We test radar covers and painted bumpers for car-body suppliers, and we build and maintain our own test cells. An inspector now holds a sensor on each side of the bumper, which is slow, and no two readings agree. We need a six-axis robot arm that carries a C-shaped millimetre-wave measuring head. It slides the C over the edge of a bumper, holds still while the head measures through the skin, and swings to the next station.

The cells are dusty and wiped down wet, but the head itself stays dry. People work beside the arm when it is stopped, and they lean on it. After a stop, one person must be able to free the joints one at a time and push the arm clear. Our pedestals and spare tools exist already, so both interfaces are fixed. This is a premium product: steady readings and uptime come before price.

We have machining, sheet-metal and welding shops, and the usual outside foundries, moulders, printing bureaus, gear cutters, heat treaters, coaters and electronics assemblers.

| Target | Limit |
|---|---|
| Volume | 40 a year |
| Reach, base axis to tool face | at least 1,300 mm |
| Payload at the tool face, head included | 12 kg |
| Clear gap between the measuring faces | at least 450 mm |
| Throat behind their centre | at least 320 mm |
| Radar band | 76 to 81 GHz |
| Swing about the base | at least 320 degrees |
| Speed at base and shoulder | at least 350 degrees/s |
| Repeatability at the measuring faces | 0.5 mm |
| Hand on the head's tip, power off, any posture | 200 N without slipping |
| Mass, arm and head | at most 150 kg |
| Foot | within a 420 mm circle; four M12 on 320 mm |
| Tool face | ISO 9409-1-50-4-M6 |
| Protection | arm IP65, head IP20 |
| At the forearm | 6 bar air, 24 V, network |

**Design reasoning**

**What the long reach does to the shoulder**

I set the shoulder axis 130 mm ahead of the base axis, the upper arm at 710 mm, the forearm at 545 mm and the tool face 100 mm beyond the wrist centre. That reaches 1,485 mm.

The worst steady load is the arm held out level. With estimated link masses, the moment about the shoulder is 22.5 × 0.35 + 18.5 × 0.71 + 13 × 1.0 + 2.5 × 1.26 + 12 × 1.54 = 56 kg m, or about 550 N m. The other governing case is the hand: 200 N at the jaw's tip, 734 mm ahead of the wrist centre, is 147 N m on the wrist.

**Getting cables through a joint that turns a full circle**

A motor on the joint's own axis is the simple layout, but it fills the middle and pushes every cable outside. I put the motor beside the axis instead. It drives a hollow cycloidal reducer through a spur pair, and a steel tube carries the cables through the centre. The large tube has a 40 mm bore for a 26.5 mm bundle.

The spur pair also slows the reducer's input. At 390 degrees/s the motor turns at 7,480 rpm and the reducer's input at about 1,750.

Axes 1 and 2 share one cartridge, with 81/19 × 27 = 115:1. Axes 3 and 4 share a smaller one, with 80/20 × 25 = 100:1. Motors come off from outside by four screws.

| Axis | Motor × ratio × efficiency | Steady need |
|---|---|---|
| 1 and 2 | 7 × 115 × 0.85 = 680 N m | 0 and 550 |
| 3 | 2.7 × 100 × 0.85 = 230 N m, rated 228 | about 150 |
| 4 | 1.45 × 100 × 0.85 = 120 N m | about 33 |
| 5 | 1.45 × 59 × 0.65 = 56 N m, rated 55 | about 33 |
| 6 | 1.1 × 59 × 0.65 = 42 N m, limited to 12 | under 2 |

The large motor sits shut in a casting without cooling, so I make it long. At 7 N m its 51 × 116 mm rotor works at 7 / (π/2 × 0.051² × 0.116) = 15 kPa of shear, which such a motor can hold for long.

In the base and in the forearm the harness lies in a coil. About 710 mm between the clamps of axis 1 spreads 180 degrees to about 250 degrees a metre, and the lines are rated for 360.

**A wrist light enough for the end of the arm**

Two more of the small reducers would weigh 4.7 kg each. At 1.255 m from the shoulder they add about 115 N m, which uses up nearly all that axis 2 has left. At 152 mm across they are also wider than the 120 mm cheeks that I want near the bumper.

I use worm sets, one in each cheek of a fork, with both motors back in the forearm. One worm tilts the wrist. The other turns the tool through a pair of mitre gears. Each gives 32/19 × 35 = 59:1.

Play matters here, because the measuring faces are 610 mm from the wrist. The worms are duplex, and shims set each mesh to about 0.01 mm. At the wheel's 35 mm radius that is 0.17 mm at the faces.

The price is friction. With a lead angle of 7 degrees, the wrist is stiff to push by hand even with its brake freed.

**Keeping two panels facing each other**

Two separate arms, one on each side of the bumper, would put every joint's error between the panels. One C-frame fixes them to each other.

The frame needs about 3.5 m of 35 × 25 section. Solid bar would weigh 8.3 kg of the 12 kg payload, while 2 mm tube weighs 2.1 kg. I take 6063-T6 tube, sawn to mitres and TIG welded, with a flat brace across each corner.

A hand pressing a jaw up or down bends the spine most between back plate and brace: 200 × 0.584 / 2 = 58 N m on each tube, over 2,125 mm³, is 27 MPa, where the welded tube yields at about 65. A sideways push also twists the spines, and that is still to be worked out. Welded-in sleeves keep the panel screws from crushing the jaws.

A source of 19 to 20.5 GHz feeds transceivers on both panels, and four times that covers the band. Source, digitiser and power board sit in a folded 5052 box at the back of the throat.

**Shells at forty a year**

The links are hollow and curved, with joint faces on several sides. Die-casting tools would not pay at 40 a year, and milling from solid turns most of the block into chips. Sand casting in A356 suits all eight: base, shoulder, upper arm, elbow, forearm, wrist fork and two covers. It asks for walls of about 5 to 7 mm, cores that can be held at openings, and 3 mm of stock on machined faces.

Motor housings, shields and gear cases are turned from 6061-T6. In shields and gear cases the pilot shares one chucking with the bearing or seal seat. Shafts and input wheels are 42CrMo4; pinions are case-hardened 16MnCr5. Panel plates, the box and its front are laser-cut sheet.

I buy reducers, stators, rotors, brakes, encoders, worm sets, mitre gears, bearings, seals and the radio modules.

**Keeping water out and services in**

Links stand 6 mm apart, and a face seal bridges each gap at axes 1 to 4. Its lip leans outward, so that a jet presses it on. Covers close on gaskets squeezed down to steel stops.

Power, air and signals enter by one socket under the foot. Air, 24 V and network end at a plate on the forearm. The wrist is not hollow, so the head's two cables leave the upper arm by glands and run outside. Two spirals pay out as the elbow and wrist move.

Every motor has a power-off brake. A selector and a button on the base free one at a time.

**Building and servicing it**

Motors are built first, then cartridges, then shoulder and elbow with their cartridges in. The links stack up from the base. The wrist is built on the bench, because each worm has to be screwed into its throated wheel from behind. One of the motor plate's two dowels sits in a slot, since with two round holes some sets would need fitting by hand. The wrist then slides into the forearm with its motors already plugged in. The harness is threaded and oil filled before the covers close.

The head is wired and calibrated on the bench. It goes on whole, with four M6 screws driven through holes in its box.

**Check against the brief**

- Volume: 40 a year suits the processes. Cost: not costed.
- Reach: met, 1,485 mm.
- Payload: met for steady holding, with its centre about 0.28 m from the wrist centre. At peaks axes 1 and 2 ask 1,750 N m of reducers rated 700, and axis 3 asks 660 of one rated 260; the supplier must confirm that.
- Gap: met, 507 mm between the bezel screws' heads.
- Throat: met, 362 mm from panel centre to the screws on the box.
- Band: covered by the source; to be tested on the finished panels.
- Swing: met, 360 degrees for the bare arm. With the head on, the controller must keep it off the arm and base.
- Speed: 400 and 390 degrees/s by rating, for short moves. Lifting the level arm that fast takes 550 × 6.8 / 0.85 = 4.4 kW from a 2.2 kW motor, and even 350 takes 4.0. The supplier's curve must show 5.6 N m at 6,700 rpm, or motor and amplifier must grow; then to be tested.
- Repeatability: to be tested. Wrist play alone can reach about 0.45 mm where both worms and the mitre gears add up. That leaves 0.05 mm for four reducers, whose lost motion I must get from the supplier and add up at the faces before release.
- Hand load: missed on the brakes alone. With the head tipped, the jaw's tip lies 0.79 m out from the wrist, and the tilt brake's 3 × 59 = 177 N m faces 200 × 0.79 + 31 = 189. With the head on its side, the roll brake holds 35 N m of 63, and at one of the two jaws the mitre gears lay those 63 on the tilt brake as well: with 147 from the hand and 33 from the head's weight it faces 243. Worm friction may hold the rest; to be tested. I keep the roll brake light because a hard stop with a bigger one would overload the mitre gears, which bear 70 N m. Both brakes must grow all the same: tilt to more than 243 / 59 = 4.12 N m, roll to more than 63 / 59 = 1.07. The tilt worm's thrust bearings and the mitre gears must then be sized for the harder stops, which may make the wrist wider and heavier, and the harness's last clamp must make way for a tilt brake that can only grow in length.
- Freeing by hand: missed for lifting the level arm, otherwise to be tested. Every brake can be freed, but the wrist stays stiff, and with the shoulder's brake freed the arm sinks unless it is held up. The head can swing down about axis 4 in the same way. So while the button frees axis 2, 3 or 4, that motor's windings are shorted by contacts in the controller that close without power, which turns a fall into a slow sinking. Its speed has to be measured with the head on, and so has that of the tilt axis, which has only worm friction to slow it. Pushing the level arm up takes 550 / 1.355 = 406 N at the tool face, too much for one person who also holds the button: I must add a balancer, unless you tell me that sideways and down will do. If the wrist won't move by hand, its worms need a steeper lead.
- Mass: not shown. I estimate 129 kg; adding up the pieces gives nearer 136 of the 150, before the wrist's brakes grow and a balancer is added. To be weighed.
- Foot: met, 379 mm with its sealing ring, on the given screws. They go in from below, and the socket needs an opening there; please confirm that your pedestals allow both. Tool face: met. A single dowel from the tool face through to the head would stand 29 mm out, too far for a spare tool with a shallower hole, so the head has a dowel of its own in its adapter. The one in the tool face stands 9 mm out, and a spare tool needs a hole that deep; if any of yours is shallower, that dowel must be shortened.
- IP65 and IP20: to be tested.
- Forearm services: provided.

Other weak spots: the outside cables can be snagged. The elbow casting has heavy places that are hard to feed, so I have the first ones X-rayed before they are machined.

The model that follows doesn't yet have the wrist's bigger brakes, nor the thrust bearings and mitre gears to match, nor a balancer. They hold up its release, and so does the reducers' lost motion until it is known. So do the sinking speeds until they are measured, since your people lean on this arm and push it by hand.

design.py (build123d, millimetres) builds the pieces and their assembly, and ends with product, the parts list, where each made piece names the folder of its shop programs. Its other words: bodies: what moves as one, the first standing still; joins: how the copies of a body hold; joints: a tree, each at 0 in the pose drawn; couples: gears, screws, belts and cables; cables: drawn only; order: each copy with the way it comes from, and how far; show: about six seconds of the product at work; stands: false if it is held, hung or bolted down; mounted: what a wall, door or bench holds; yearly: how many are made in a year; spec: the ratings, loads, sizes and flows of such a product; drives: what moves each axis; tools: tool points with their payload. Part 1 of 5:

FILE: design.py
"""Radar test robot: an enclosed six-axis arm that carries a C-shaped millimetre-wave measuring head."""

import functools
import math
from collections import defaultdict
from typing import NamedTuple

from build123d import *


# ---------------------------------------------------------------- axes and pose
AXIS_2_HEIGHT, AXIS_2_OFFSET = 478, 130
ARM_LENGTH, FOREARM_LENGTH, FLANGE_REACH = 710, 545, 100
BASE_TURN, LEAN, DIP, ROLL = -3, 4.5, 19.5, 20  # base about the upright, upper arm from it, forearm under the level, forearm roll
BEND = math.degrees(math.atan(math.tan(math.radians(DIP)) / math.cos(math.radians(ROLL))))  # keeps the head level
WRIST_SLANT = 15  # the wrist's joint face leans back from square

AT_1 = Rot(0, 0, BASE_TURN)
AT_2 = Pos(AXIS_2_OFFSET, 0, AXIS_2_HEIGHT) * Rot(0, LEAN, 0)  # z along the upper arm
AT_3 = Pos((AT_2 * Pos(0, 0, ARM_LENGTH)).position) * Rot(0, 0, 180) * Rot(0, DIP, 0)  # x along the forearm, y away from the upper arm
AT_4 = AT_3 * Rot(-ROLL, 0, 0)
WRIST_ON_FOREARM = Pos(FOREARM_LENGTH, 0, 0) * Rot(0, -WRIST_SLANT, 0)
AT_FORK = AT_4 * WRIST_ON_FOREARM
AT_5 = AT_4 * Pos(FOREARM_LENGTH, 0, 0) * Rot(0, -BEND, 0)
AT_6 = Location(Plane(AT_5.position, x_dir=Plane(AT_5).x_dir, z_dir=(0, 0, 1)))  # x along the jaws, z up

# ---------------------------------------------------------------- shop sizes
STOCK = 3  # on the machined faces of castings
WALL, COVER_WALL = 6, 5
BLEND, SOFT_BLEND = 3, 8  # radii on castings
GASKET, GASKET_GAP = 1.5, 1.2  # as cut, as squeezed down to the steel stop round each screw
FOAM, FOAM_GAP, FOAM_WIDTH = 3, 2, 10  # the same under the hatch and the long cover of the upper arm, which have only four screws each, and the width of the band
CORD, CORD_RECESS = 1.5, (2.2, 1.2)  # the O-rings round spigots; width and depth of their recess
SHIM, WAVE_GAP = 0.5, 1  # behind bearings: a shim chosen at assembly, the room for a wave washer
KEYS = {8: (2, 10, 1.2, 1), 10: (3, 10, 1.8, 1.4), 12: (4, 12, 2.5, 1.8), 14: (5, 10, 3, 2.3)}  # DIN 6885 A, by shaft: width and height, length, depth in shaft and hub
PRESS, SLIP, WIDE_SLIP, RING_PRESS, BOND = 0.04, 0.04, 0.12, 0.01, 0.04  # on the diameter; the wide one over 100, then for a bearing's outer ring and for glue
LEAD_IN = 0.5
DOWEL_PLAY, DOWEL_FLOAT = SLIP / 2, 0.5  # for a dowel that only clocks: its play across its slot, and its room each way along it
COVER_SEAT = 6  # under the heads of the cover screws
PITCH = {2.5: 0.45, 3: 0.5, 4: 0.7, 5: 0.8, 6: 1, 8: 1.25, 10: 1.5, 12: 1.75}
CLEAR = {2.5: 2.9, 3: 3.4, 4: 4.5, 5: 5.5, 6: 6.6, 8: 9, 10: 11}
CAP_HEAD = {2.5: 4.5, 3: 5.5, 4: 7, 5: 8.5, 6: 10, 8: 13, 10: 16}  # ISO 4762
COUNTERBORE = {3: 6.5, 4: 8, 5: 10, 6: 11}
WASHERS = {5: (5.3, 10, 1), 6: (6.4, 12, 1.6), 8: (8.4, 16, 1.6), 10: (10.5, 20, 2)}  # ISO 7089
SPHERICAL_WASHER = (8.4, 17, 5.5)  # DIN 6319, with its seat: it beds a screw square on a cast face
ZERO_MARK = (3, 1.8)  # diameter, depth


# ---------------------------------------------------------------- motors
class Motor(NamedTuple):
    """A frameless servo motor in its housing. The mounting face is z = 0 and the shaft points to +z."""
    d: float  # housing
    stator: tuple  # outside, bore, length
    front: float  # front wall
    shield: float  # rear bearing shield
    bearing: str
    shaft: tuple  # under the pinion, the rotor, the encoder
    seal: tuple  # bore, outside, width
    spigot: float
    mount: tuple  # by its two ears: thread, pitch circle, their thickness, length of the screws
    lead: float  # to the stator
    screw: float  # through brake and shield
    brake: float  # length
    encoder: tuple  # diameter, length
    pinion: tuple  # module, teeth, width, distance from the mounting face


LARGE = Motor(100, (84, 52, 130), 24, 16, "6003", (12, 22, 8), (14, 26, 7), 36, (5, 113, 8, 16), 4.5, 4, 28, (56, 20), (1.5, 19, 13, 14))
MEDIUM = Motor(72, (60, 34, 100), 16, 12, "6902", (10, 20, 6), (12, 19, 5), 24, (4, 82, 6.5, 12), 3, 3, 24, (42, 18), (1, 20, 10, 10))
SMALL = Motor(58, (46, 26, 64), 16, 12, "6901", (8, 16, 6), (10, 19, 5), 24, (4, 82, 6.5, 12), 3, 3, 22, (36, 14), (1, 20, 10, 10))
FRAMES = {"Large": LARGE, "Medium": MEDIUM, "Small": SMALL}
WRIST = SMALL._replace(pinion=(0.8, 19, 10, 10))  # axis 6
LONG = WRIST._replace(stator=(46, 26, 92))  # axis 5
ROLLING = SMALL._replace(stator=LONG.stator)  # axis 4
EAR_ANGLE, EAR_SPREAD, EAR_ROOT = 125, 15, 3.5  # the ears lie inside the ring that carries the gear case
WRIST_MOUNT = (4, 46, (90, 150, 210, 270))  # the wrist's two motors have tapped faces instead: thread, pitch circle, angles
SPIGOT_LENGTH, SHIELD_SPIGOT, REAR_PILOT = 4, 2, 1.5  # the last centres the brake on the shield, and the encoder on the brake
STATOR_END_GAP, END_WINDING, AIR_GAP = 3, 7, 0.5  # air between the windings and the metal at each end; their length; round the rotor
ROTOR_LIP, DISC_HUB = 3, (4, 11)  # the rotor's stop on its shaft; the hub of the encoder's disc, from the encoder's back
SHAFT_ROOT = 0.6  # the radius at the foot of a motor shaft's overhang, as a share of the step there
NEEDLES = (8, 12, 10)  # HK 0810
BEARINGS = {"7000": (10, 26, 16), "6801": (12, 21, 5), "6901": (12, 24, 6), "6902": (15, 28, 7), "6003": (17, 35, 10),
            "6004": (20, 42, 12), "7005": (25, 47, 12), "32904": (20, 37, 12)}  # the first is a matched pair, drawn as one
CUP_WIDTH, CUP_RACE, CUP_ANGLE = 9, 31, 12  # of the last, which has tapered rollers: width of its cup, smallest diameter and slope of the race


# ---------------------------------------------------------------- main joints
class Joint(NamedTuple):
    """A hollow cycloidal reducer with its gear case. The gear case's back is z = 0 and the output points to +z."""
    d: float  # flange of reducer and gear case
    body: float  # reducer body, and its pilot in the gear case
    case: float  # gear case: length
    floor: float  # gear case: back wall
    flange: float  # thickness of the reducer's flange
    length: float  # to the output face
    bolts: tuple  # thread, pitch circle, length
    dowel: int  # length; it clocks gear case and reducer on their link
    output: tuple  # diameter, thread, pitch circle, length of the screws
    deck: float  # wall of the driven link under those screws
    tube: tuple  # outside, bore
    seal: tuple  # bore, outside, width
    hub: tuple  # input shaft: pilot, thread, pitch circle
    wheel: int  # teeth
    ratio: int  # of the reducer
    motor: Motor


BIG = Joint(222, 188, 36, 14, 20, 104, (8, 206, 70), 60, (150, 10, 120, 30), 15, (45, 40), (45, 55, 7), (56, 5, 72), 81, 27, LARGE)
MID = Joint(152, 126, 28, 10, 14, 78, (6, 139, 55), 45, (102, 8, 80, 25), 13, (30, 26), (30, 40, 7), (38, 4, 50), 80, 25, MEDIUM)
BOLT_ANGLES = range(45, 316, 27)  # they leave room for the motor
DOWEL_ANGLE, DOWEL_GRIP = 166.5, 8  # between two of the bolts; its length in the link
TUBE_FLARE = (1.2, 4)  # at both mouths of a cable tube: width, length
PILOT_DEPTH, REDUCER_PILOT, SEAT_WALL = 3, 6, 20
JOINT_GAP = 6  # between two links, filled by the face seal
FACE_SEALS, FACE_SEAL_SEAT = (264, 260, 195, 164), 5  # outside diameters at axes 1 to 4, depth of their seats
FACE_LIPS, FACE_LAND = (260, 250, 186, 158), 12  # their lips run on these diameters, well inside the cast edges; width of the land on shoulder and forearm

# ---------------------------------------------------------------- base
FOOT_R, FOOT_RIM, FOOT_EDGE, FOOT_TOP = 189, 5, 37, 77
COLUMN_R, COLUMN_FOOT_R, COLUMN_STEP, BASE_TOP = 136, 144, 241, 284
FLOOR_BOLTS, FLOOR_CIRCLE = 12, 320  # M12 from below
FOOT_SQUEEZE = 1  # of the foot ring, which seals the underside against the floor
LEDGE_Z, LEDGE_BORE, SOCKET_PLATE_D, SOCKET_THICK, SOCKET_CIRCLE, BASE_EARTH = 50, 216, 252, 5, 236, (78, 0)
AXIS_1_FACE, BASE_WEB = 232, 13  # the reducer's output, and the web that carries its hub
BOSS_FACE, BOSS = 145, (172, 158)
HATCH, HATCH_Z, HATCH_SCREWS, HATCH_WINDOW, HATCH_THICK, HATCH_BEVEL = (162, 144), 160, (144, 126), (124, 96), 4, 1.5
EARTH_STUD = (BOSS[0] / 2, -132, 192)
BUTTON_Y, BUTTON_LENGTH, RELEASE_Z = 141, 14, {"Brake button": 180, "Brake selector": 140}  # on the far side

# ---------------------------------------------------------------- shoulder
SKIRT_Z, SKIRT_BORE = BASE_TOP + JOINT_GAP, 252  # motor 1 passes that bore
BARREL_R, BARREL_MOUTH, BARREL_END = 142, 134, 157
INNER_BARREL, BARREL_PADS = (268, 281, 145), [(80, 440, 640), (40, 342, 385)]  # bore, outside, y of its end; it is solid to the walls from this x on, between these z
BULKHEAD_Y, BULKHEAD_FOOT, BULKHEAD_THICK, BULKHEAD_WINDOW = 56, 342, 8, (-65, 498, 70)  # the window carries the core behind it: x, z, diameter
# Plans of the shoulder: z, x from, x to, y from, y to, x of the front, y of the widest line at each end, fullness.
SHOULDER_CHIN = [(388, -133, 168, -132, 116, 0, (0, 30), 2), (457, -150, 276, -194, 146, 36, (-20, 92), 2.15)]
SHOULDER_BAND = [SHOULDER_CHIN[-1], (AXIS_2_HEIGHT, -152, 280, -196, 148, 36, (-20, 92), 2.15), (565, -144, 262, -176, 140, 34, (-20, 90), 2.15)]
SHOULDER_DOME = [SHOULDER_BAND[-1], (595, -100, 236, -124, 134, 50, (-5, 84), 2.1), (616, -24, 200, -62, 122, 84, (20, 74), 2), (629, 84, 156, 20, 90, 120, (54, 58), 2)]
SHOULDER_SEAM = Plane(Pos(0, 0, 561) * Rot(0, 4, 0) * Rot(39, 0, 0))
MOTOR_1_ANGLE, MOTOR_2_ANGLE = 214, 157.5
MOTOR_1_BOSS = (-62, -44, 25, 620)  # x, y, radius, top
STOP_LUG = (-30, 104, 26, 605)
SHOULDER_SCREWS = [(-134, -17), (-99, -163), (173, -159), (249, 18), (135, 110)]  # on the seam
SCOOP_D, SCOOP_SHIFT, SCOOP_ANGLES = 30, 6, (167, 221, 299, 10, 86)  # round each screw, open toward the rim

# ---------------------------------------------------------------- upper arm
ARM_FACE = BARREL_END + JOINT_GAP
ARM_R = (138, 105)  # round axes 2 and 3
ARM_ROWS = [(ARM_FACE - STOCK, 7), (198, 0), (240, 4), (268, 20)]  # y, inset
ARM_BACK = ARM_ROWS[-1][0] - STOCK
ARM_COVER_R, ARM_COVER_HALF, ARM_COVER_THICK = (152, 116), (102, 83), 6  # its ends keep these radii from axes 2 and 3
ARM_SCREWS = [(side * x, z) for x, z in ((88, 182), (76, 558)) for side in (-1, 1)]
HUB_WALLS, HUB_RIM = (14, 10), (13, 24, 8)  # the inner wall round axes 2 and 3; its rim, which joins the side walls and crosses between them as a rib: inset, height, thickness
ARM_WINDOW, ARM_WINDOW_R = ((70, 190), (58, 560)), 56  # half width, z; its round ends
WINDOW_RIM = (24, 10, 12)  # inside, round that window: width at the wall and on top, thickness with the wall
COVER_RIB, COVER_RIB_X, COVER_RIB_START = (310, 5, 25), 48, 213  # two, inside the cover: length, thickness, height
CAP_BORE, CAP_D, CAP_CIRCLE = 146, 170, 158
CABLE_CLIPS = [(-118, 155), (-80, 450)]  # x, z, on the back
ARM_GLAND_CIRCLE, ARM_GLAND_ANGLES = 202, {16: 205, 12: 180}  # by thread: the head's two cables leave the back there, beside axis 2
LARGE_HARNESS_D, HARNESS_D, SMALL_HARNESS_D, CLAMP_TAB = 26.5, 19, 15, 10  # the bundle, tied tight, through axis 1, axis 3 and axis 4; from it to its clamp's screw
HARNESS_Y, HARNESS_POSTS, EARTH_POST = 220, [(HARNESS_D / 2 + CLAMP_TAB, z) for z in (250, 370)], (26, 490)  # inside, on the ribs: x, z
BRACKET, BRACKET_FOOT, BRACKET_HIGH, BRACKET_TURN = (15, 20, 30, 5), 13, 21, 110  # an angle for a clamp: length, legs, wall; its two screws; its turn on a gear case
CLIP_REACH, CLIP_HIGH = 18, 7.5  # from a clip's screw to the middle of its loops

# ---------------------------------------------------------------- elbow
ELBOW_END, ELBOW_R = -BARREL_END, 102
COLLAR_R, COLLAR_END = 87, 109
ELBOW_SEAM = Plane((0, 59, 0), x_dir=(-math.cos(math.radians(20)), -math.sin(math.radians(20)), 0), z_dir=(-math.sin(math.radians(20)), math.cos(math.radians(20)), 0))
# Corners of the elbow's outlines: along the plane (rearward), up, radius.
ELBOW_RIM = [(-99, 0, 300), (-88, 132, 40), (124, 82, 56), (150, 0, 160), (132, -120, 40), (-84, -122, 36)]
ELBOW_WAIST = [(-106, 0, 130), (-74, 122, 76), (88, 100, 80), (130, 0, 120), (94, -114, 76), (-74, -118, 74)]
ELBOW_CROWN = [(-82, 0, 300), (-90, 116, 22), (14, 98, 20), (42, 0, 200), (52, -104, 22), (-66, -100, 22)]
ELBOW_TOP = Plane((0, 112, 0), x_dir=(-math.cos(math.radians(10)), -math.sin(math.radians(10)), 0), z_dir=(-math.sin(math.radians(10)), math.cos(math.radians(10)), 0))
MOTOR_3_BOSS = (4, -58, 28, 9)  # on the crown: along, up, radius, height
ELBOW_SCREWS = [(122, -100), (108, 68)]  # through the cover
ELBOW_LUG_SCREWS = [(-75, 104), (-72, -102)]  # through the housing
AXIS_4_SEAT = 62
MOTOR_3_ANGLE, MOTOR_4_ANGLE = 250, 117
LIFTING_EYE, LIFTING_THREAD = (0, -85, 107), 12  # on top, in the ring of axis 3: the robot is hoisted by an eye bolt there

# ---------------------------------------------------------------- forearm
FOREARM_START, FOREARM_R = COLLAR_END + JOINT_GAP, 84
FOREARM_WAIST = (290, [(42, 73), (75, 38), (76, -14), (48, -66)], 4)  # x, corners (y, z), crown of the facets
WRIST_FACE = -97  # from axis 5, square to the joint face
WRIST_OUTLINE = [(54, 98), (68, 83), (68, 10), (62, -34)]
UPPER_WRIST_SCREWS, LOWER_WRIST_SCREWS = [(-56, 83), (56, 83)], [(-24, -22), (24, -22)]  # the lower ones go in from under the forearm
WRIST_SCREWS, WRIST_LUG = UPPER_WRIST_SCREWS + LOWER_WRIST_SCREWS, 12
WRIST_SCOOP_D, WRIST_SCOOPS = 20, [(y, z - 4.5) for y, z in LOWER_WRIST_SCREWS]  # round their heads, open downward
WRIST_DOWELS = [(0, 89), (-40, -25)]  # the fork takes the first in a hole, and the second in a slot
SIDE_BOSS = (226, 98, (54, 40), (92, 72))  # x, y of its top, top, foot
PORT_Z, PORT_THICK = 82, 5
PORT_OUTLINE = [(400, -44, 8), (400, 44, 8), (280, 29, 10), (280, -29, 10)]
PORT_SCREWS = [(390, -34), (390, 34), (290, 0)]
PORT_WINDOW = [(388, -24, 9), (388, 24, 9), (300, 21, 9), (300, -21, 9)]
DIMPLES, DIMPLE_D, DIMPLE_Z = [(x, y) for x in (167, 250) for y in (-42, 42)], 23, (68, -60)
DIMPLE_BOSS = (14, 14)  # inside, round the thread under each: diameter, depth from its floor
CLAMP_POST, CLAMP_POST_AT, POST_GRIP = 80, (262, 0, -61), 8  # it carries the harness's last clamp, and is screwed on from below: length, foot, wall under it
PORTS = [("Air fitting", (381, 7)), ("Short air fitting", (380, -10)), ("Air fitting", (364, 0)), ("Valve fitting", (350, 10)), ("Valve fitting", (354, -16)),
         ("User socket", (326, -9)), ("Network socket", (311, 12))]
PORT_THREADS = {"User socket": (16, 1), "Network socket": (12, 1), "Short air fitting": (12, 1)}  # the others are M5
SOCKET_TAIL = 14  # of the two sockets, from the plate's face to the back of their contacts
AIR_TUBE, AIR_BORE, AIR_COLLET = 4, 2.5, (9, 12)  # the tube, and the push-in collet that grips and seals each of its ends: diameter, depth

# ---------------------------------------------------------------- wrist: x square to the joint face, y along axis 5
FORK_WEB, FORK_GAP, FORK_SIDE, RAIL_SIDE, CHEEK_R = -82, 35, 64, 55, 58
WHEEL_ROOM, WHEEL_FLOOR, WHEEL_WIDTH, WHEEL_SEAT = 78, 42, 13, 44
SIDE_CAP_D, SIDE_CAP_THICK, SIDE_CAP_CIRCLE, SIDE_CAP_ANGLE = 106, 7, 92, -30
FORK_SEAM = (2, 0.8)  # the bead over the web, on the parting line: width, height
CHEEK_BOSS = (-68, 44, 20, 34, 67.5)  # x, z, length, width, y
WORM_MODULE, WORM_STARTS, WORM_D, WORM_WHEEL_TEETH, WORM_LENGTH = 2, 1, 16, 35, 24  # a lead angle of 7 degrees
WORM_WHEEL_R, WORM_LEAD = WORM_MODULE * WORM_WHEEL_TEETH / 2, math.pi * WORM_MODULE * WORM_STARTS
WORM_Y, WORM_Z, WORM_TIP = WHEEL_FLOOR + WHEEL_WIDTH / 2, WORM_WHEEL_R + WORM_D / 2, 24
WORM_SPUR_TEETH, THRUST_RING = 32, (22, 32, 2)  # the gear on each worm; the ring behind its thrust bearings: bore, outside, thickness
THRUST_STACK, THRUST_NIP = THRUST_RING[2] + SHIM, 0.03  # the ring's shim is chosen to stand so far proud of the fork, so that the motor plate clamps the outer rings
THRUST_BOSS = (36, 9)  # cast round those bearings, where they reach past the web: diameter, length
WHEEL_HUB, WHEEL_RECESS = WHEEL_FLOOR + 3, 53  # each wheel is recessed to there, so that the land of the cheek's seal runs on past its lip
MESH_SHIM, MESH_PLAY = 1, 0.01  # shims chosen at assembly shift each duplex worm and each mitre gear, until only this play is left
WRIST_MOTOR_ANGLE = 22  # from the worm, inward and up
MOTOR_PLATE_THICK, MOTOR_PLATE_PLAY = 22, 1  # the forearm's mouth is milled out so far round it
MOTOR_PLATE_OUTLINE = [(side * y, z, 11) for side in (1, -1) for y, z in ((63.5, 11), (63.5, 58), (44, 78))[::side]]
MOTOR_PLATE_SCREWS, MOTOR_PLATE_DOWELS = [(-52, 20), (52, 20), (0, 72)], [(-30, 17), (30, 17)]
TILT_R, TILT_SIDE, NOSE_D, NOSE_END = 42, FORK_GAP - 3, 63, 72
GREASE_SCREWS = [(0, -15), (0, 0)]  # on top of the tilt body: one closes the way in for the mitre gears' grease, the other the way out
TRUNNION_D, TRUNNION_CIRCLE, TRUNNION_DOWEL, JOURNAL = 50, 34, (5, 28), (53, 65)
BEVEL_MODULE, BEVEL_TEETH, BEVEL_FRONT, BEVEL_BACK, BEVEL_BORE, BEVEL_HUB = 2, 20, 14.8, 27, 14, 31  # front and back from the cones' apex
SEAL_RING_END, SEAL_RING_CIRCLE, SPINDLE_D, SPINDLE_END, SPINDLE_CIRCLE = 82, 56, 35, 85, 21
CHEEK_SEAL, NOSE_SEAL = (TRUNNION_D, 58, 4), (SPINDLE_D, 45, 7)
WORM_SEAL = (14, 22, 5)  # it keeps the oil in the cheek; the thrust bearings and spur gears behind it run in grease
CHEEK_SEAL_FLOOR = WHEEL_FLOOR - 0.5 - CHEEK_SEAL[2]  # the shoulder that it is pressed against
FLANGE_D, FLANGE_RECESS, FLANGE_RECESS_DEEP, FLANGE_CIRCLE = 63, 31.5, 6, 50  # ISO 9409-1-50-4-M6

# ---------------------------------------------------------------- measuring head: x from the wrist centre along the jaws
TUBE, TUBE_WALL = (35, 25), 2
FRAME_BACK, FRAME_HALF_WIDTH, FRAME_HALF_HEIGHT, FRAME_CORNER, FRAME_TIP = 133, 135, 304, 87, 752
FRAME_KNEE = FRAME_TIP - FRAME_HALF_WIDTH
JAW_INSIDE = FRAME_HALF_HEIGHT - TUBE[0]
BRACE, BRACE_FOOT, BRACE_HEAD = (25, 5), 85, 407  # section; its front edge runs from that z on the spine to that x on the jaw
BACK_PLATE, ADAPTER_D = (2 * FRAME_HALF_WIDTH, 120, 12), 80
HEAD_CLIP, DRIVER_HOLE = (-118, -36), 12  # y, z of the clip behind the back plate; through box and power board, over each screw that holds the head on
CROSS_BAR, CROSS_BAR_Z = (15, 10), 163
PEG, PEG_HIGH, PEG_X = 14, 23, 734
PANEL, PANEL_X, PANEL_LAYERS, PANEL_SCREWS = 184, 610, (5, 4, 1.6, 2), 174  # plate, spacer, board, bezel
PANEL_WINDOW, ABSORBER, PANEL_PLATE_BACK = 160, 96, 462
ABSORBER_THICK, ABSORBER_WAY = 2.5, (36, 1.5)  # the cross under it, which holds the chips and their lines: width, depth
RAIL_SCREWS, NOSE_SCREWS = (543, 587), (30, 112)  # x; along the nose from the knee
RAIL_BUTTON, CORNER_BUTTON = 395, 32  # a small screw in the inner side of each: x; from the rail's end
PANEL_PLATE_HOLES, PANEL_PLATE_HOLE = [(508, side * y) for side in (1, -1) for y in (45, 93)], 5
SLEEVE, SLEEVE_HOLE = (8, 1.5, 36), 8.1  # tube, wall, length: welded in, it keeps each screw from crushing the jaw
BOX, BOX_SHEET, BOX_FLANGE, BOX_SCREWS = (113, 218, 360), 2, 24, (194, 280)
BOX_BOLTS, BOX_VENTS, BOX_SIDE_HOLES = (150, 80), [(0, -81), (-26, -167), (26, -167)], [(180, 56), (188, 56)]
TOP_CAP, BOTTOM_CAP, CAP_FLANGE = (86, 120, 12, -17), (86, 160, 17, 0), 10  # length, width, height, y
CAP_BUTTONS = (55, 24)  # small screws in the rim of the bottom cap: y of the two in front, x of the one in each side
CAP_RIB = (12, 46, 13, 214, 17)  # on the top cap: length, width, height, x, y
LEAD_WAY, SUPPLY_WAY, NETWORK_WAY = (212, -34), (220, -64), (171, 58)  # x, y of the glands, which stand inside
GLANDS = {12: (15, 22, 6.5), 16: (19, 25, 8.5), 25: (30, 25, 0)}  # by thread: across flats, height, bore
LEAD_SPREAD = 5  # the largest gland is split, and closes round leads whose plugs have passed its hole; two leads lie so far from its middle
SPLIT_GLANDS = {"Lead gland": [((0, side * LEAD_SPREAD), 4.5) for side in (1, -1)], "Network gland": [((0, 0), 8.5)]}  # the holes of their slit inserts
DUCT, DUCT_WALL, DUCT_START, RAIL_WINDOW = (35, 18, 58), 2, 40, 490
LEAD_WINDOW = 24  # it passes the antenna leads' widest plug, of 20 x 6
MODULE, MODULE_Z, MODULE_EDGE = (44, 84), 108, 10  # depth and height; from its edges to its screws
MODULES = {"Signal source": (170, 0, MODULE_Z), "Digitiser": (128, -14, -MODULE_Z)}  # width, y, z; the network cable rises beside the digitiser
NETWORK_PORT, NETWORK_PLUG = (12, 11, 14), 40  # an RJ45 socket in the digitiser's top: width, height, depth; how far its plug stands out
POWER_BOARD, POWER_BOARD_SCREWS, BOARD_THICK, STANDOFF = (130, 100), (118, 88), 1.6, 10
BASE_BOARD, BASE_BOARD_SCREWS, BASE_BOARD_Y = (120, 74), (110, 64), -45
POWER_INLET, POWER_OUTLETS, ANTENNA_SOCKETS = (-48, -30), [(44, 30), (44, -30)], [(-2.5, -2.5), (-24, -24)]  # on the head's boards
BRAKE_TERMINALS, RELEASE_TERMINALS = [(-32, 28), (34, 30)], {"Brake button": (-40, -30), "Brake selector": (34, -30)}  # on the base board
HARNESS_SOCKET, HARNESS_SOCKET_SCREWS, HARNESS_SOCKET_Y, HARNESS_SOCKET_SPAN = (120, 44), (108, 32), 24, (-30, -12, 12)  # z of its mouth, its contacts and its back
HARNESS_START = 28.5  # the y at which the bundle leaves that socket
# The lines of the harness: diameter, and place in the bundle through axis 1, through axes 2 and 3, and through axis 4
LINES = {"motor 1": (9, (-2.5, -8.2)), "motor 2": (9, (6.2, -6)), "head network": (8, (-8.8, -2.4), (-7.5, -11.5)), "head supply": (6, (1.9, 3.1), (-11.5, 5.5)),
         "motor 3": (8, (8.8, 2.1), (5.1, -1.3)), "motor 4": (6.5, (4.2, 8.9), (2.2, 5.6)), "earth": (3, (8.7, 7.6), (6.7, 4)),
         "motor 5": (6.5, (-4.6, 3.5), (-0.4, -6), (2, -3.6)), "motor 6": (6.5, (-2.3, 9.6), (-1.9, 0.6), (3, 2.8)), "user": (5, (-1.4, -1.3), (-5.6, -3.8), (-3.7, -3.1)),
         "network": (4, (-7.4, 8.2), (-4.7, 5.1), (-1.8, 5)), "air": (AIR_TUBE, (-10.1, 4.4), (-7.2, 1.4), (-2, 1.1))}
BASE_COIL, FOREARM_COIL = (88, 136, 24, 225, 360), (56, 192, 18, 0, 360)  # in the harness, for axes 1 and 4: radius, start along the axis, pitch, first and last angle
SPIRAL, ARM_SPIRAL, WRIST_SPIRAL = (28, 16), (-20, 308, 520, 9), (304, -113, -22, 8)  # in the head's two cables: radius and pitch; x, y, z and turns behind the upper arm and beside the forearm


# ================================================================ drawing aids
class Cut(NamedTuple):
    """Like cuts from one face of a piece, whose z points out of the metal.
    drill, tap, ream, dot (to the drill's point) and sink (flat floor) are holes; seat is a milled round pocket that starts from a hole of the size core; spigot leaves the size core standing;
    face is a planed rectangle between two corners; slot is a keyseat between two centres."""
    kind: str
    face: Plane
    at: list
    d: float
    deep: float
    over: float = 0  # metal that stands above the face
    core: float = 0
    through: bool = False  # of a seat: it has a lead-in
    pitch: float = 0  # of a fine thread


def polar(r, angle):
    return r * math.cos(math.radians(angle)), r * math.sin(math.radians(angle))


def circle_of(d, angles):
    """Places on a pitch circle: at these angles, or so many at even steps from half a step."""
    return [polar(d / 2, a) for a in (angles if not isinstance(angles, int) else [(k + 0.5) * 360 / angles for k in range(angles)])]


def corners(width, height, x=0, y=0):
    return [(x + i * width / 2, y + j * height / 2) for i, j in ((-1, -1), (1, -1), (1, 1), (-1, 1))]


def facing(way, at, x_dir=None):
    """The plane at that coordinate whose z points along way, such as "-Y"."""
    axis, sign = "XYZ".index(way[1]), 1 if way[0] == "+" else -1
    unit = [float(k == axis) for k in range(3)]
    return Plane([at * u for u in unit], x_dir=x_dir or [(0, sign, 0), (-sign, 0, 0), (1, 0, 0)][axis], z_dir=[sign * u for u in unit])


def seen(face, points):
    """Where these points of the piece lie on that face."""
    return [tuple(face.to_local_coords(Vector(p)))[:2] for p in points]


def flipped(plane):
    return Plane(plane.origin, x_dir=plane.x_dir, z_dir=-plane.z_dir)


def rod(d, z0, z1, at=(0, 0), on=Plane.XY):
    return Solid.make_cylinder(d / 2, z1 - z0, Plane(on.from_local_coords((*at, z0)), x_dir=on.x_dir, z_dir=on.z_dir))


def block(x0, x1, y0, y1, z0, z1, on=Plane.XY):
    return Solid.make_box(x1 - x0, y1 - y0, z1 - z0, Plane(on.from_local_coords((x0, y0, z0)), x_dir=on.x_dir, z_dir=on.z_dir))


def above(plane, height=0):
    return block(-600, 600, -600, 600, height, 600, plane)


def half_section(points):
    """The sketch of a turned outline (radius, z)."""
    with BuildSketch(Plane.XZ) as sketch:
        Polygon(*points, align=None)
    return sketch.sketch


def cast_section(points):
    """The sketch of a cast outline (radius, z); a third number rounds that corner."""
    return Face(rounded([(*p, 0)[:3] for p in points], Plane.XZ))


def edges_on(piece, plane):
    return [edge for edge in piece.edges() if all(abs(plane.to_local_coords(edge @ t).Z) < 0.01 for t in (0, 0.3, 1))]


def spun(points, on=Plane.XY):
    return Solid.revolve(Face(Wire.make_polygon([on.from_local_coords((r, 0, z)) for r, z in points])), 360, Axis(on.origin, on.z_dir))


def broken(points, size=LEAD_IN, sharp=()):
    """A turned outline with a chamfer on each square outside corner, but for the sharp ones."""
    turn = math.copysign(1, sum(a[0] * b[1] - b[0] * a[1] for a, b in zip(points, points[1:] + points[:1])))
    out = []
    for a, b, c in zip(points[-1:] + points, points, points[1:] + points[:1]):
        u, v = Vector(*a) - Vector(*b), Vector(*c) - Vector(*b)
        if b[0] > 0 and b not in sharp and abs(u.dot(v)) < 1e-6 and v.cross(u).Z * turn > 0 and min(u.length, v.length) > 2.3 * size:
            out += [tuple(Vector(*b) + w.normalized() * size)[:2] for w in (u, v)]
        else:
            out.append(b)
    return out


def rounded(points, on=Plane.XY, inset=0):
    """A closed outline through corners (x, y, radius), drawn in by inset."""
    spots = [Vector(p[0], p[1]) for p in points]
    turn = math.copysign(1, sum(a.cross(b).Z for a, b in zip(spots, spots[1:] + spots[:1])))
    bends = []
    for a, b, c, point in zip(spots[-1:] + spots, spots, spots[1:] + spots[:1], points):
        u, v = (a - b).normalized(), (c - b).normalized()
        half, mid, side = math.radians(u.get_angle(v)) / 2, (u + v).normalized(), math.copysign(1, v.cross(u).Z * turn)
        b, r = b + mid * side * inset / math.sin(half), max(point[2] - side * inset, 1.5) if point[2] else 0
        bends.append([on.from_local_coords(p) for p in (b + u * r / math.tan(half), b + mid * (r / math.sin(half) - r), b + v * r / math.tan(half))])
    edges = []
    for bend, following in zip(bends, bends[1:] + bends[:1]):
        if (bend[0] - bend[2]).length > 1e-6:
            edges.append(Edge.make_three_point_arc(*bend))
        edges.append(Edge.make_line(bend[2], following[0]))
    return Wire(edges)


def oblong(width, height, radius, x=0, y=0):
    return [(*p, radius) for p in corners(width, height, x, y)]


def arcs(points, on=Plane.XY):
    """A closed outline of arcs through corner, middle, corner, middle and so on."""
    spots = [on.from_local_coords((*p, 0)) for p in points + points[:1]]
    return Wire([Edge.make_three_point_arc(*spots[k:k + 3]) for k in range(0, len(points), 2)])


def prism(wire, way):
    return Solid.extrude(Face(wire), Vector(way))


def plan(row, inset=0, lift=0):
    """A level section: an oval that is fuller than an ellipse."""
    z, x0, x1, y0, y1, x_mid, y_mids, n = row
    points = []
    for k in range(16):
        c, s = polar(1, 90 + k * 22.5)
        reach, y_mid = (abs(c) ** n + abs(s) ** n) ** (-1 / n), y_mids[c > 0]
        points.append((x_mid + c * reach * ((x1 - x_mid if c > 0 else x_mid - x0) - inset), y_mid + s * reach * ((y1 - y_mid if s > 0 else y_mid - y0) - inset), z + lift))
    return Wire([Edge.make_spline(points, periodic=True, parameters=list(range(17)))])


def pilot_depth(cut):
    """How deep the drill goes before the tap or the reamer."""
    return cut.deep + (3 * PITCH[cut.d] if cut.kind == "tap" else 1)


def pilot_size(cut):
    return round((cut.d - ((cut.pitch or PITCH[cut.d]) if cut.kind == "tap" else 0.2)) * 20) / 20


def slot(cut):
    (x0, y), (x1, _), r = *cut.at, cut.d / 2
    a, b, c, d, e, f = (cut.face.from_local_coords((*p, 0)) for p in ((x0, y - r), (x1, y - r), (x1 + r, y), (x1, y + r), (x0, y + r), (x0 - r, y)))
    return Wire([Edge.make_line(a, b), Edge.make_three_point_arc(b, c, d), Edge.make_line(d, e), Edge.make_three_point_arc(e, f, a)])


def keyseat(bore, middle):
    """In a shaft along z, on its +x side."""
    width, length, deep, _ = KEYS[bore]
    return Cut("slot", Plane((bore / 2, 0, middle), x_dir=(0, 0, 1), z_dir=(1, 0, 0)), [(end * (length - width) / 2, 0) for end in (-1, 1)], width, deep, 0.2)


def dowel_slot(face, at, centre, deep, d=6):
    """It points at the centre, where a pilot or another dowel locates the piece."""
    middle, aim = (face.from_local_coords((*p, 0)) for p in (at, centre))
    return Cut("slot", Plane(middle, x_dir=aim - middle, z_dir=face.z_dir), [(-DOWEL_FLOAT, 0), (DOWEL_FLOAT, 0)], d + DOWEL_PLAY, deep)


def keyway(bore, z0, z1):
    width, *_, deep = KEYS[bore]
    return block(0, bore / 2 + deep, -width / 2 - 0.01, width / 2 + 0.01, z0, z1)


def sealed_seat(face, at, d, deep):
    """A bore for a spigot, with the recess for its O-ring."""
    wide, recess = CORD_RECESS
    return [Cut("seat", face, [at], d + 2 * wide, recess), Cut("seat", face.offset(-recess), [at], d, deep - recess, through=True)]


def machine(cuts):
    """Takes these cuts from the piece that is being built."""
    for cut in cuts:
        if cut.kind == "face":
            (x0, y0), (x1, y1) = cut.at
            tools = [block(x0, x1, y0, y1, -cut.deep, cut.over + 1, cut.face)]
        elif cut.kind == "slot":
            tools = [prism(slot(cut).moved(Pos(cut.face.z_dir * cut.over)), cut.face.z_dir * (-cut.deep - cut.over))]
        elif cut.kind == "spigot":
            tools = [rod(cut.d, -cut.deep, cut.over, p, cut.face).cut(rod(cut.core, -cut.deep, cut.over, p, cut.face)) for p in cut.at]
        elif cut.kind == "dot":
            tools = [spun([(0, -cut.deep), (cut.d / 2, 0.3 * cut.d - cut.deep), (cut.d / 2, cut.over), (0, cut.over)], cut.face)]
        else:
            tools = [rod(cut.d, -cut.deep, cut.over, p, cut.face) for p in cut.at]
        add(tools, mode=Mode.SUBTRACT, clean=False)
        if cut.kind in ("tap", "ream") and not cut.through:
            add([rod(pilot_size(cut), -pilot_depth(cut), -cut.deep, p, cut.face) for p in cut.at], mode=Mode.SUBTRACT, clean=False)
        if cut.kind == "seat" and cut.through:
            lip = [(0, -LEAD_IN), (cut.d / 2, -LEAD_IN), (cut.d / 2 + LEAD_IN, 0), (0, 0)]
            add([spun(lip, Plane(cut.face.from_local_coords((*p, 0)), x_dir=cut.face.x_dir, z_dir=cut.face.z_dir)) for p in cut.at], mode=Mode.SUBTRACT, clean=False)


def taps(cuts):
    """The threads that these cuts leave."""
    return [{"male": False, "d": c.d, "pitch": c.pitch or PITCH[c.d], "from": tuple(c.face.from_local_coords((*p, 0))), "to": tuple(c.face.from_local_coords((*p, -c.deep)))}
            for c in cuts if c.kind == "tap" for p in c.at]


# ================================================================ castings: body, less the cored room, then the cuts
def centre_distance(joint):
    module, teeth = joint.motor.pinion[:2]
    return module * (teeth + joint.wheel) / 2


def joint_plane(origin, way, motor_way):
    return Plane(origin, x_dir=motor_way, z_dir=way)


JOINT_1 = joint_plane((0, 0, AXIS_1_FACE + BIG.length), (0, 0, -1), (*polar(1, MOTOR_1_ANGLE), 0))  # in the shoulder
JOINT_2 = joint_plane((AXIS_2_OFFSET, ARM_FACE + PILOT_DEPTH - BIG.length, AXIS_2_HEIGHT), (0, 1, 0), (polar(1, MOTOR_2_ANGLE)[0], 0, polar(1, MOTOR_2_ANGLE)[1]))
JOINT_3 = joint_plane((0, MID.length - ARM_FACE - PILOT_DEPTH, 0), (0, -1, 0), (polar(1, MOTOR_3_ANGLE)[0], 0, polar(1, MOTOR_3_ANGLE)[1]))  # in the elbow
JOINT_4 = joint_plane((AXIS_4_SEAT, 0, 0), (1, 0, 0), (0, *polar(1, MOTOR_4_ANGLE)))
DECK_1 = facing("+Z", AXIS_1_FACE)  # where each reducer's output meets the next link, in that link
DECK_2 = facing("-Y", ARM_FACE + PILOT_DEPTH)
DECK_3 = Plane((0, ARM_FACE + PILOT_DEPTH, ARM_LENGTH), x_dir=(1, 0, 0), z_dir=(0, -1, 0))
DECK_4 = facing("-X", AXIS_4_SEAT + MID.length, (0, *polar(-1, 22.5)))  # turned, so that a driver passes the wrist's bosses


def seat_ring(joint, motor, plane, outside):
    """The cast ring that carries a gear case, open where the motor passes."""
    bore = joint.body / 2 - 4
    ring = spun([(bore, -SEAT_WALL), (joint.d / 2 + 2, -SEAT_WALL), (outside, -6), (outside, 7), (joint.d / 2 - STOCK, 7), (joint.d / 2 - STOCK, STOCK), (bore, STOCK)], plane)
    return ring.cut(rod(motor.d + 4, -40, 40, (centre_distance(joint), 0), plane))


def seat_cuts(joint, plane):
    thread, circle, length = joint.bolts
    return [Cut("seat", plane, [(0, 0)], joint.d, 0, 7.5, joint.body - 8),
            Cut("tap", plane, circle_of(circle, BOLT_ANGLES), thread, SEAT_WALL - 2), Cut("ream", plane, circle_of(circle, [DOWEL_ANGLE]), 6, DOWEL_GRIP + 0.5)]


def deck_cuts(joint, deck):
    """Pilot, screws and dowel for a reducer's output."""
    d, thread, circle, length = joint.output
    return [Cut("seat", deck.offset(PILOT_DEPTH), [(0, 0)], d + WIDE_SLIP, PILOT_DEPTH, 0, joint.tube[0] + 4, True),
            Cut("drill", deck, circle_of(circle, 8), CLEAR[thread], joint.deck, through=True),
            dowel_slot(deck, (circle / 2, 0), (0, 0), joint.deck + 0.5) if joint == BIG else Cut("ream", deck, [(circle / 2, 0)], 6, joint.deck, through=True)]


def washer_seats(joint, deck):
    """Spot faces for the washers of those screws."""
    _, thread, circle, _ = joint.output
    _, outside, thick = WASHERS[thread]
    return Cut("sink", flipped(deck.offset(thick - joint.deck)), circle_of(circle, 8), outside + 2, 0, thick + STOCK)


def zero_mark(at, out):
    """A drilled dot. There is one on each side of axes 1 to 4, and the two stand in line at the axis's zero; axes 5 and 6 are then set by a level on the tool flange."""
    return Cut("dot", Plane(at, z_dir=out), [(0, 0)], *ZERO_MARK, 1)


def lip_cuts(plane, d, seal=0):
    """The end of a link, planed; a face seal runs on it, or sits in it."""
    return [Cut("seat", plane, [(0, 0)], d + 8, 0, STOCK + 0.5, d - 20)] + [Cut("seat", plane, [(0, 0)], seal, FACE_SEAL_SEAT, 0, seal - 10)] * bool(seal)


def seal_land(mouth, r, wall):
    """The flange inside a link's mouth that widens the land for a face seal."""
    return spun([(r - FACE_LAND, 10), (r + 10, 10), (r + 10, -14), (r - wall + 1, -14), (r - FACE_LAND, -4)], mouth)


# ---- base
@functools.cache
def base_body():
    with BuildPart() as body:
        revolve(cast_section([(0, -STOCK), (FOOT_R + 0.5, -STOCK), (FOOT_R - 0.5, FOOT_EDGE, BLEND), (FOOT_R - 4, FOOT_EDGE + 8, BLEND), (COLUMN_FOOT_R, FOOT_TOP, BLEND), (COLUMN_R + 4, COLUMN_STEP, BLEND),
                              (COLUMN_R + 1, COLUMN_STEP + 4, BLEND), (COLUMN_R, BASE_TOP + STOCK), (0, BASE_TOP + STOCK)]), Axis.Z)
        loft([Face(rounded(oblong(*BOSS, 12, 0, HATCH_Z), facing("-Y", y), inset)) for y, inset in ((-100, -2.5), (-BOSS_FACE - STOCK, 0))], ruled=True)
        fillet(body.edges(Select.NEW), BLEND)
    return body.part


@functools.cache
def base_room():
    inside, under, web = COLUMN_R - WALL - 1, AXIS_1_FACE - BIG.deck, AXIS_1_FACE - BASE_WEB
    hub, way = BIG.output[0] / 2 + 10, BIG.tube[0] / 2 + 2
    with BuildPart() as room:
        foot = [(FOOT_R - 10, FOOT_EDGE - 2), (COLUMN_FOOT_R + 8, FOOT_TOP - 17)]
        column = [(SOCKET_PLATE_D / 2, LEDGE_Z + 12), (COLUMN_FOOT_R - WALL - 2, FOOT_TOP + 4), (inside + 4, web - 10), (inside - 4, web), (hub + 8, web)]
        collar = [(hub + 4, AXIS_1_FACE), (inside - 4, AXIS_1_FACE), (inside, AXIS_1_FACE + 6)]
        foot, column, collar = ([(*corner, BLEND) for corner in run] for run in (foot, column, collar))
        revolve(cast_section([(0, -STOCK - 1), (FOOT_R - 13, -STOCK - 1), *foot, (SOCKET_PLATE_D / 2 + 3, LEDGE_Z - STOCK), (LEDGE_BORE / 2, LEDGE_Z - STOCK), (LEDGE_BORE / 2, LEDGE_Z + 10), *column,
                              (hub, under), (way, under), (way, AXIS_1_FACE + PILOT_DEPTH), (hub, AXIS_1_FACE + PILOT_DEPTH), *collar, (inside - 1, BASE_TOP + STOCK + 1), (0, BASE_TOP + STOCK + 1)]), Axis.Z)
        add([rod(30, -STOCK - 2, FOOT_TOP - 15, p) for p in circle_of(FLOOR_CIRCLE, 4)], mode=Mode.SUBTRACT)  # bolt bosses
        add(prism(rounded(oblong(*HATCH_WINDOW, 12, 0, HATCH_Z), facing("-Y", -100)), (0, -BOSS_FACE - 8 + 100, 0)))
    return room.part


HATCH_FACE, EARTH_FACE, BUTTON_FACE = facing("-Y", -BOSS_FACE), facing("+X", EARTH_STUD[0]), facing("+Y", BUTTON_Y)

BASE_CUTS = [Cut("seat", facing("-Z", 0), [(0, 0)], 2 * FOOT_R + 8, 0, STOCK + 0.5, FLOOR_CIRCLE - 34),
             Cut("spigot", facing("-Z", FOOT_RIM), [(0, 0)], 2 * FOOT_R + 8, 0, FOOT_RIM, 2 * FOOT_R - 10),
             Cut("tap", facing("-Z", 0), circle_of(FLOOR_CIRCLE, 4), FLOOR_BOLTS, 24),
             Cut("seat", facing("-Z", LEDGE_Z), [(0, 0)], SOCKET_PLATE_D + 2, 0, STOCK + 0.5, LEDGE_BORE),
             Cut("tap", facing("-Z", LEDGE_Z), circle_of(SOCKET_CIRCLE, 4), 5, 12, through=True),
             *lip_cuts(facing("+Z", BASE_TOP), 2 * COLUMN_R, FACE_SEALS[0]), *deck_cuts(BIG, DECK_1), washer_seats(BIG, DECK_1),
             Cut("face", HATCH_FACE, corners(BOSS[0] + 4, BOSS[1] + 4, 0, HATCH_Z)[::2], 0, 0, STOCK),
             Cut("tap", HATCH_FACE, corners(*HATCH_SCREWS, 0, HATCH_Z), 6, 12),
             Cut("sink", EARTH_FACE, [EARTH_STUD[1:]], 11, 0, 3), Cut("tap", EARTH_FACE, [EARTH_STUD[1:]], 5, 9),
             Cut("sink", BUTTON_FACE, [(0, z) for z in RELEASE_Z.values()], 20, 0, 3), Cut("tap", BUTTON_FACE, [(0, z) for z in RELEASE_Z.values()], 12, 7.5, through=True, pitch=1)]
BASE_MARKS = [zero_mark((*polar(COLUMN_R, 135), BASE_TOP - 5), polar(1, 135))]


def make_base():
    with BuildPart() as base:
        add(base_body())
        add(base_room(), mode=Mode.SUBTRACT)
        machine(BASE_CUTS + BASE_MARKS)
    return base.part


# ---- shoulder and its cover, cut from one skin
AXIS_2_END = Plane((AXIS_2_OFFSET, 0, AXIS_2_HEIGHT), x_dir=(0, 0, -1), z_dir=(0, 1, 0))
AXIS_1_UP = Plane((0, 0, 0), x_dir=(0, 1, 0), z_dir=(0, 0, 1))
SKIRT = facing("-Z", SKIRT_Z)


@functools.cache
def shoulder_skin(wall=0):
    """The outside of shoulder and cover; with a wall, the room inside."""
    lifts = {SHOULDER_CHIN[0]: 0.8, SHOULDER_CHIN[1]: 0.4, SHOULDER_DOME[0]: -0.6, SHOULDER_DOME[1]: -0.9, SHOULDER_DOME[2]: -1, SHOULDER_DOME[3]: -1}
    faces, past = [], bool(wall)
    for rows in (SHOULDER_CHIN, SHOULDER_BAND, SHOULDER_DOME):
        shell = Solid.make_loft([plan(row, wall * (1 if row[0] < 600 else 0.4), wall * lifts.get(row, 0)) for row in rows], len(rows) == 2)
        faces += [f for f in shell.faces() if f.geom_type != GeomType.PLANE or min(abs(f.center().Z - row[0] - wall * lifts[row]) for row in (SHOULDER_CHIN[0], SHOULDER_DOME[-1])) < 0.1]
    x, y, r, top = MOTOR_1_BOSS
    with BuildPart() as skin:
        add(Solid(Shell(faces)))
        add(spun([(0, SKIRT_Z - STOCK - past), (COLUMN_R - wall, SKIRT_Z - STOCK - past), (COLUMN_R + 3.4 - wall, AXIS_2_HEIGHT - 4), (0, AXIS_2_HEIGHT - 4)], AXIS_1_UP))
        add(spun([(0, -70), (70 - wall, -70), (BARREL_R - 22 - wall, 0), (BARREL_R - wall, 50), (BARREL_R - wall, BARREL_END - 22), (BARREL_MOUTH - wall, BARREL_END - 6), (BARREL_MOUTH - wall, BARREL_END + STOCK + past), (0, BARREL_END + STOCK + past)], AXIS_2_END))
        add(spun([(0, 560), (r + 24 - wall, 560), (r + 2 - wall, top - wall - 3), (r - 2 - wall, top - wall), (0, top - wall)], Plane((x, y, 0))))
        if not wall:
            fillet(skin.edges(Select.NEW), SOFT_BLEND)
    return skin.part


def screw_bosses(seam, places, d, z0, z1):
    return [rod(d, z0, z1, p, seam) for p in places]


@functools.cache
def shoulder_whole():
    x, y, r, top = STOP_LUG
    with BuildPart() as whole:
        add(shoulder_skin())
        add(spun([(0, 520), (r + 3, 520), (r, top - 2), (r - 2, top), (0, top)], Plane((x, y, 0))))
    return whole.part


@functools.cache
def shoulder_body():
    with BuildPart() as body:
        add(shoulder_whole())
        add(above(SHOULDER_SEAM, STOCK), mode=Mode.SUBTRACT)
    return body.part


def shoulder_bulkhead():
    """It ties the ring of axis 2 to the walls and to the ring of axis 1, and the barrel runs on inside from that ring to its mouth. The skin trims both."""
    (bore, outside, end), (x, z, window), reach = INNER_BARREL, BULKHEAD_WINDOW, AXIS_2_OFFSET + BARREL_R + 30
    with BuildPart() as bulkhead:
        add(block(-reach, AXIS_2_OFFSET, BULKHEAD_Y, BULKHEAD_Y + BULKHEAD_THICK, BULKHEAD_FOOT, BARREL_PADS[0][2]))
        add([rod(outside, BULKHEAD_Y, end, on=AXIS_2_END), *(block(start, reach, BULKHEAD_Y, end, low, high) for start, low, high in BARREL_PADS)])
        add([rod(bore, 0, BARREL_END, on=AXIS_2_END), rod(window, -end, 0, (x, z), facing("-Y", 0))], mode=Mode.SUBTRACT)
    return bulkhead.part


@functools.cache
def shoulder_room():
    with BuildPart() as room:
        add(shoulder_skin(WALL))
        add(seat_ring(BIG, LARGE, JOINT_1, COLUMN_R), mode=Mode.SUBTRACT)
        add(seat_ring(BIG, LARGE, JOINT_2, BARREL_R - 3), mode=Mode.SUBTRACT)
        add(shoulder_bulkhead(), mode=Mode.SUBTRACT)
        add(seal_land(SKIRT, COLUMN_R, WALL), mode=Mode.SUBTRACT)
        add(screw_bosses(SHOULDER_SEAM, SHOULDER_SCREWS, 26, -16, 20), mode=Mode.SUBTRACT)
    return room.part


SHOULDER_CUTS = [*lip_cuts(SKIRT, 2 * COLUMN_R), Cut("seat", SKIRT, [(0, 0)], SKIRT_BORE, 9, 0, 2 * (COLUMN_R - FACE_LAND)), *seat_cuts(BIG, JOINT_1),
                 *lip_cuts(AXIS_2_END.offset(BARREL_END), 2 * BARREL_MOUTH, FACE_SEALS[1]), *seat_cuts(BIG, JOINT_2),
                 Cut("face", SHOULDER_SEAM, [(-170, -230), (290, 160)], 0, 0, STOCK),
                 Cut("tap", SHOULDER_SEAM, SHOULDER_SCREWS, 6, 10.5)]
SHOULDER_MARKS = [zero_mark((*polar(COLUMN_R, 45), SKIRT_Z + 5), polar(1, 45)), zero_mark((AXIS_2_OFFSET, BARREL_END - 3, AXIS_2_HEIGHT - BARREL_MOUTH), (0, 0, -1))]


def make_shoulder():
    with BuildPart() as shoulder:
        add(shoulder_body())
        add(shoulder_room(), mode=Mode.SUBTRACT)
        machine(SHOULDER_CUTS + SHOULDER_MARKS)
    return shoulder.part


SCOOPS = [tuple(Vector(*p) + Vector(*polar(SCOOP_SHIFT, a)))[:2] for p, a in zip(SHOULDER_SCREWS, SCOOP_ANGLES)]


@functools.cache
def shoulder_cover_body():
    with BuildPart() as body:
        add(shoulder_skin())
        add(above(SHOULDER_SEAM, GASKET_GAP - STOCK), mode=Mode.INTERSECT)
    return body.part


@functools.cache
def shoulder_cover_room():
    with BuildPart() as room:
        add(shoulder_skin(COVER_WALL))
        add(screw_bosses(SHOULDER_SEAM, SCOOPS, SCOOP_D + 2 * COVER_WALL, -20, 90), mode=Mode.SUBTRACT)
    return room.part


def cover_cuts(seam, places, reach, pockets, pocket, high):
    under = flipped(seam.offset(GASKET_GAP))
    (x0, y0), (x1, y1) = reach
    return [Cut("face", under, [(x0, -y1), (x1, -y0)], 0, 0, STOCK),
            Cut("sink", seam.offset(GASKET_GAP + COVER_SEAT), pockets, pocket, 0, high),
            Cut("drill", seam.offset(GASKET_GAP + COVER_SEAT), places, CLEAR[6], COVER_SEAT, through=True)]


SHOULDER_COVER_CUTS = cover_cuts(SHOULDER_SEAM, SHOULDER_SCREWS, [(-170, -230), (290, 160)], SCOOPS, SCOOP_D, 70)


def make_shoulder_cover():
    with BuildPart() as cover:
        add(shoulder_cover_body())
        add(shoulder_cover_room(), mode=Mode.SUBTRACT)
        machine(SHOULDER_COVER_CUTS)
    return cover.part


# ---- upper arm
def arm_outline(y, inset):
    """Two round ends and their tangents."""
    low, high = (r - inset for r in ARM_R)
    c, s = polar(1, math.degrees(math.asin((low - high) / ARM_LENGTH)))
    a, b, a2, b2 = [(side * r * c, y, z + r * s) for side in (1, -1) for r, z in ((low, 0), (high, ARM_LENGTH))]
    return Wire([Edge.make_line(a, b), Edge.make_three_point_arc(b, (0, y, ARM_LENGTH + high), b2), Edge.make_line(b2, a2), Edge.make_three_point_arc(a2, (0, y, -low), a)])


ARM_INSIDE, ARM_OUTSIDE = facing("-Y", ARM_FACE), facing("+Y", ARM_BACK)
ARM_WINDOW_OUTLINE = [(side * x, z, ARM_WINDOW_R) for side, (x, z) in zip((-1, 1, 1, -1), (ARM_WINDOW[0], ARM_WINDOW[0], ARM_WINDOW[1], ARM_WINDOW[1]))]
POST_FACE, ARM_CLIP_SCREWS = facing("-Y", HARNESS_Y + HARNESS_D / 2 + 1.5), [(-x - CLIP_REACH, z) for x, z in CABLE_CLIPS]
ARM_GLANDS = {thread: polar(ARM_GLAND_CIRCLE / 2, angle) for thread, angle in ARM_GLAND_ANGLES.items()}
CAP_SCREWS = [(x, y + z) for z in (0, ARM_LENGTH) for x, y in circle_of(CAP_CIRCLE, 4)]


@functools.cache
def upper_arm_body():
    with BuildPart() as body:
        loft([Face(arm_outline(y, inset)) for y, inset in ARM_ROWS], ruled=True)
        fillet(edges_on(body, facing("+Y", ARM_ROWS[2][0])), 3 * SOFT_BLEND)
    return body.part


@functools.cache
def upper_arm_room():
    rows = [(ARM_FACE + WALL, ARM_ROWS[0][1] + WALL - 2), (ARM_ROWS[1][0], WALL), (ARM_ROWS[2][0] - 2, ARM_ROWS[2][1] + WALL), (ARM_BACK - WALL, ARM_ROWS[3][1] + 2)]
    with BuildPart() as room:
        loft([Face(arm_outline(y, inset)) for y, inset in rows], ruled=True)
        fillet(edges_on(room, facing("+Y", rows[0][0])) + edges_on(room, facing("+Y", rows[-1][0])), BLEND)
        for joint, deck, r, wall in zip((BIG, MID), (DECK_2, DECK_3), ARM_R, HUB_WALLS):
            hub, floor, inside, top = joint.output[0] / 2, PILOT_DEPTH - wall, r - HUB_RIM[0], PILOT_DEPTH - HUB_RIM[1]
            outside = inside + HUB_RIM[2] + 1
            dish = cast_section([(0, 0), (outside + 32, 0), (outside + 32, PILOT_DEPTH - WALL + 0.5), (outside + 1, -WALL, SOFT_BLEND), (outside, top, BLEND), (inside + 1, top, BLEND),
                                 (inside, floor, SOFT_BLEND - 2), (hub + 16, floor, SOFT_BLEND), (hub, -joint.deck), (0, -joint.deck)])
            add(Solid.revolve(dish, 360, Axis.Z).moved(Location(deck)), mode=Mode.SUBTRACT)
            add(spun([(CAP_BORE / 2, -5 - ARM_BACK + ARM_FACE + 20), (CAP_D / 2 + 2, -5 - ARM_BACK + ARM_FACE + 20), (CAP_D / 2 + 6, ARM_FACE - ARM_BACK + 5), (CAP_BORE / 2, ARM_FACE - ARM_BACK + 5)], deck), mode=Mode.SUBTRACT)
            add(rod(joint.tube[0] + 4, -30, 8, on=deck))
            add(rod(CAP_BORE, ARM_FACE - ARM_BACK - 2, -40, on=deck))
        add([block(-140, 140, ARM_BACK - 24, ARM_BACK, z - 3, z + 3) for z in (250, 370, 490)], mode=Mode.SUBTRACT)  # ribs
        add(screw_bosses(ARM_INSIDE, ARM_SCREWS, 18, -20, 0) + screw_bosses(ARM_OUTSIDE, ARM_CLIP_SCREWS, 12, -11, 0), mode=Mode.SUBTRACT)
        add(screw_bosses(POST_FACE, [*HARNESS_POSTS, EARTH_POST], 12, -30, STOCK), mode=Mode.SUBTRACT)
        foot, crest, thick = WINDOW_RIM
        loft([Face(rounded(ARM_WINDOW_OUTLINE, ARM_INSIDE.offset(-deep), -wide)) for deep, wide in ((WALL - 1, foot), (thick, crest))], ruled=True, mode=Mode.SUBTRACT)
        add(prism(rounded(ARM_WINDOW_OUTLINE, ARM_INSIDE.offset(STOCK + 1)), (0, 20, 0)))
    return room.part


UPPER_ARM_CUTS = [Cut("face", ARM_INSIDE, [(-140, -140), (140, ARM_LENGTH + 110)], 0, 0, STOCK), *deck_cuts(BIG, DECK_2), *deck_cuts(MID, DECK_3),
                  Cut("tap", ARM_INSIDE, ARM_SCREWS, 6, 12.5), Cut("sink", POST_FACE, [*HARNESS_POSTS, EARTH_POST], 16, 0, STOCK + 0.5), Cut("tap", POST_FACE, [*HARNESS_POSTS, EARTH_POST], 5, 10.5),
                  Cut("face", ARM_OUTSIDE, [(-130, -130), (130, ARM_LENGTH + 100)], 0, 0, STOCK),
                  Cut("tap", ARM_OUTSIDE, CAP_SCREWS, 4, 8), Cut("tap", ARM_OUTSIDE, ARM_CLIP_SCREWS, 4, 6.5), washer_seats(BIG, DECK_2), washer_seats(MID, DECK_3),
                  *(Cut("tap", ARM_OUTSIDE, [(-x, z)], thread, WALL, through=True, pitch=1.5) for thread, (x, z) in ARM_GLANDS.items())]
UPPER_ARM_MARKS = [zero_mark((0, ARM_FACE + 5, z + up * (r - 5.5)), (0, 0, up)) for z, r, up in zip((0, ARM_LENGTH), ARM_R, (-1, 1))]


def make_upper_arm():
    with BuildPart() as arm:
        add(upper_arm_body())
        add(upper_arm_room(), mode=Mode.SUBTRACT)
        machine(UPPER_ARM_CUTS + UPPER_ARM_MARKS)
    return arm.part
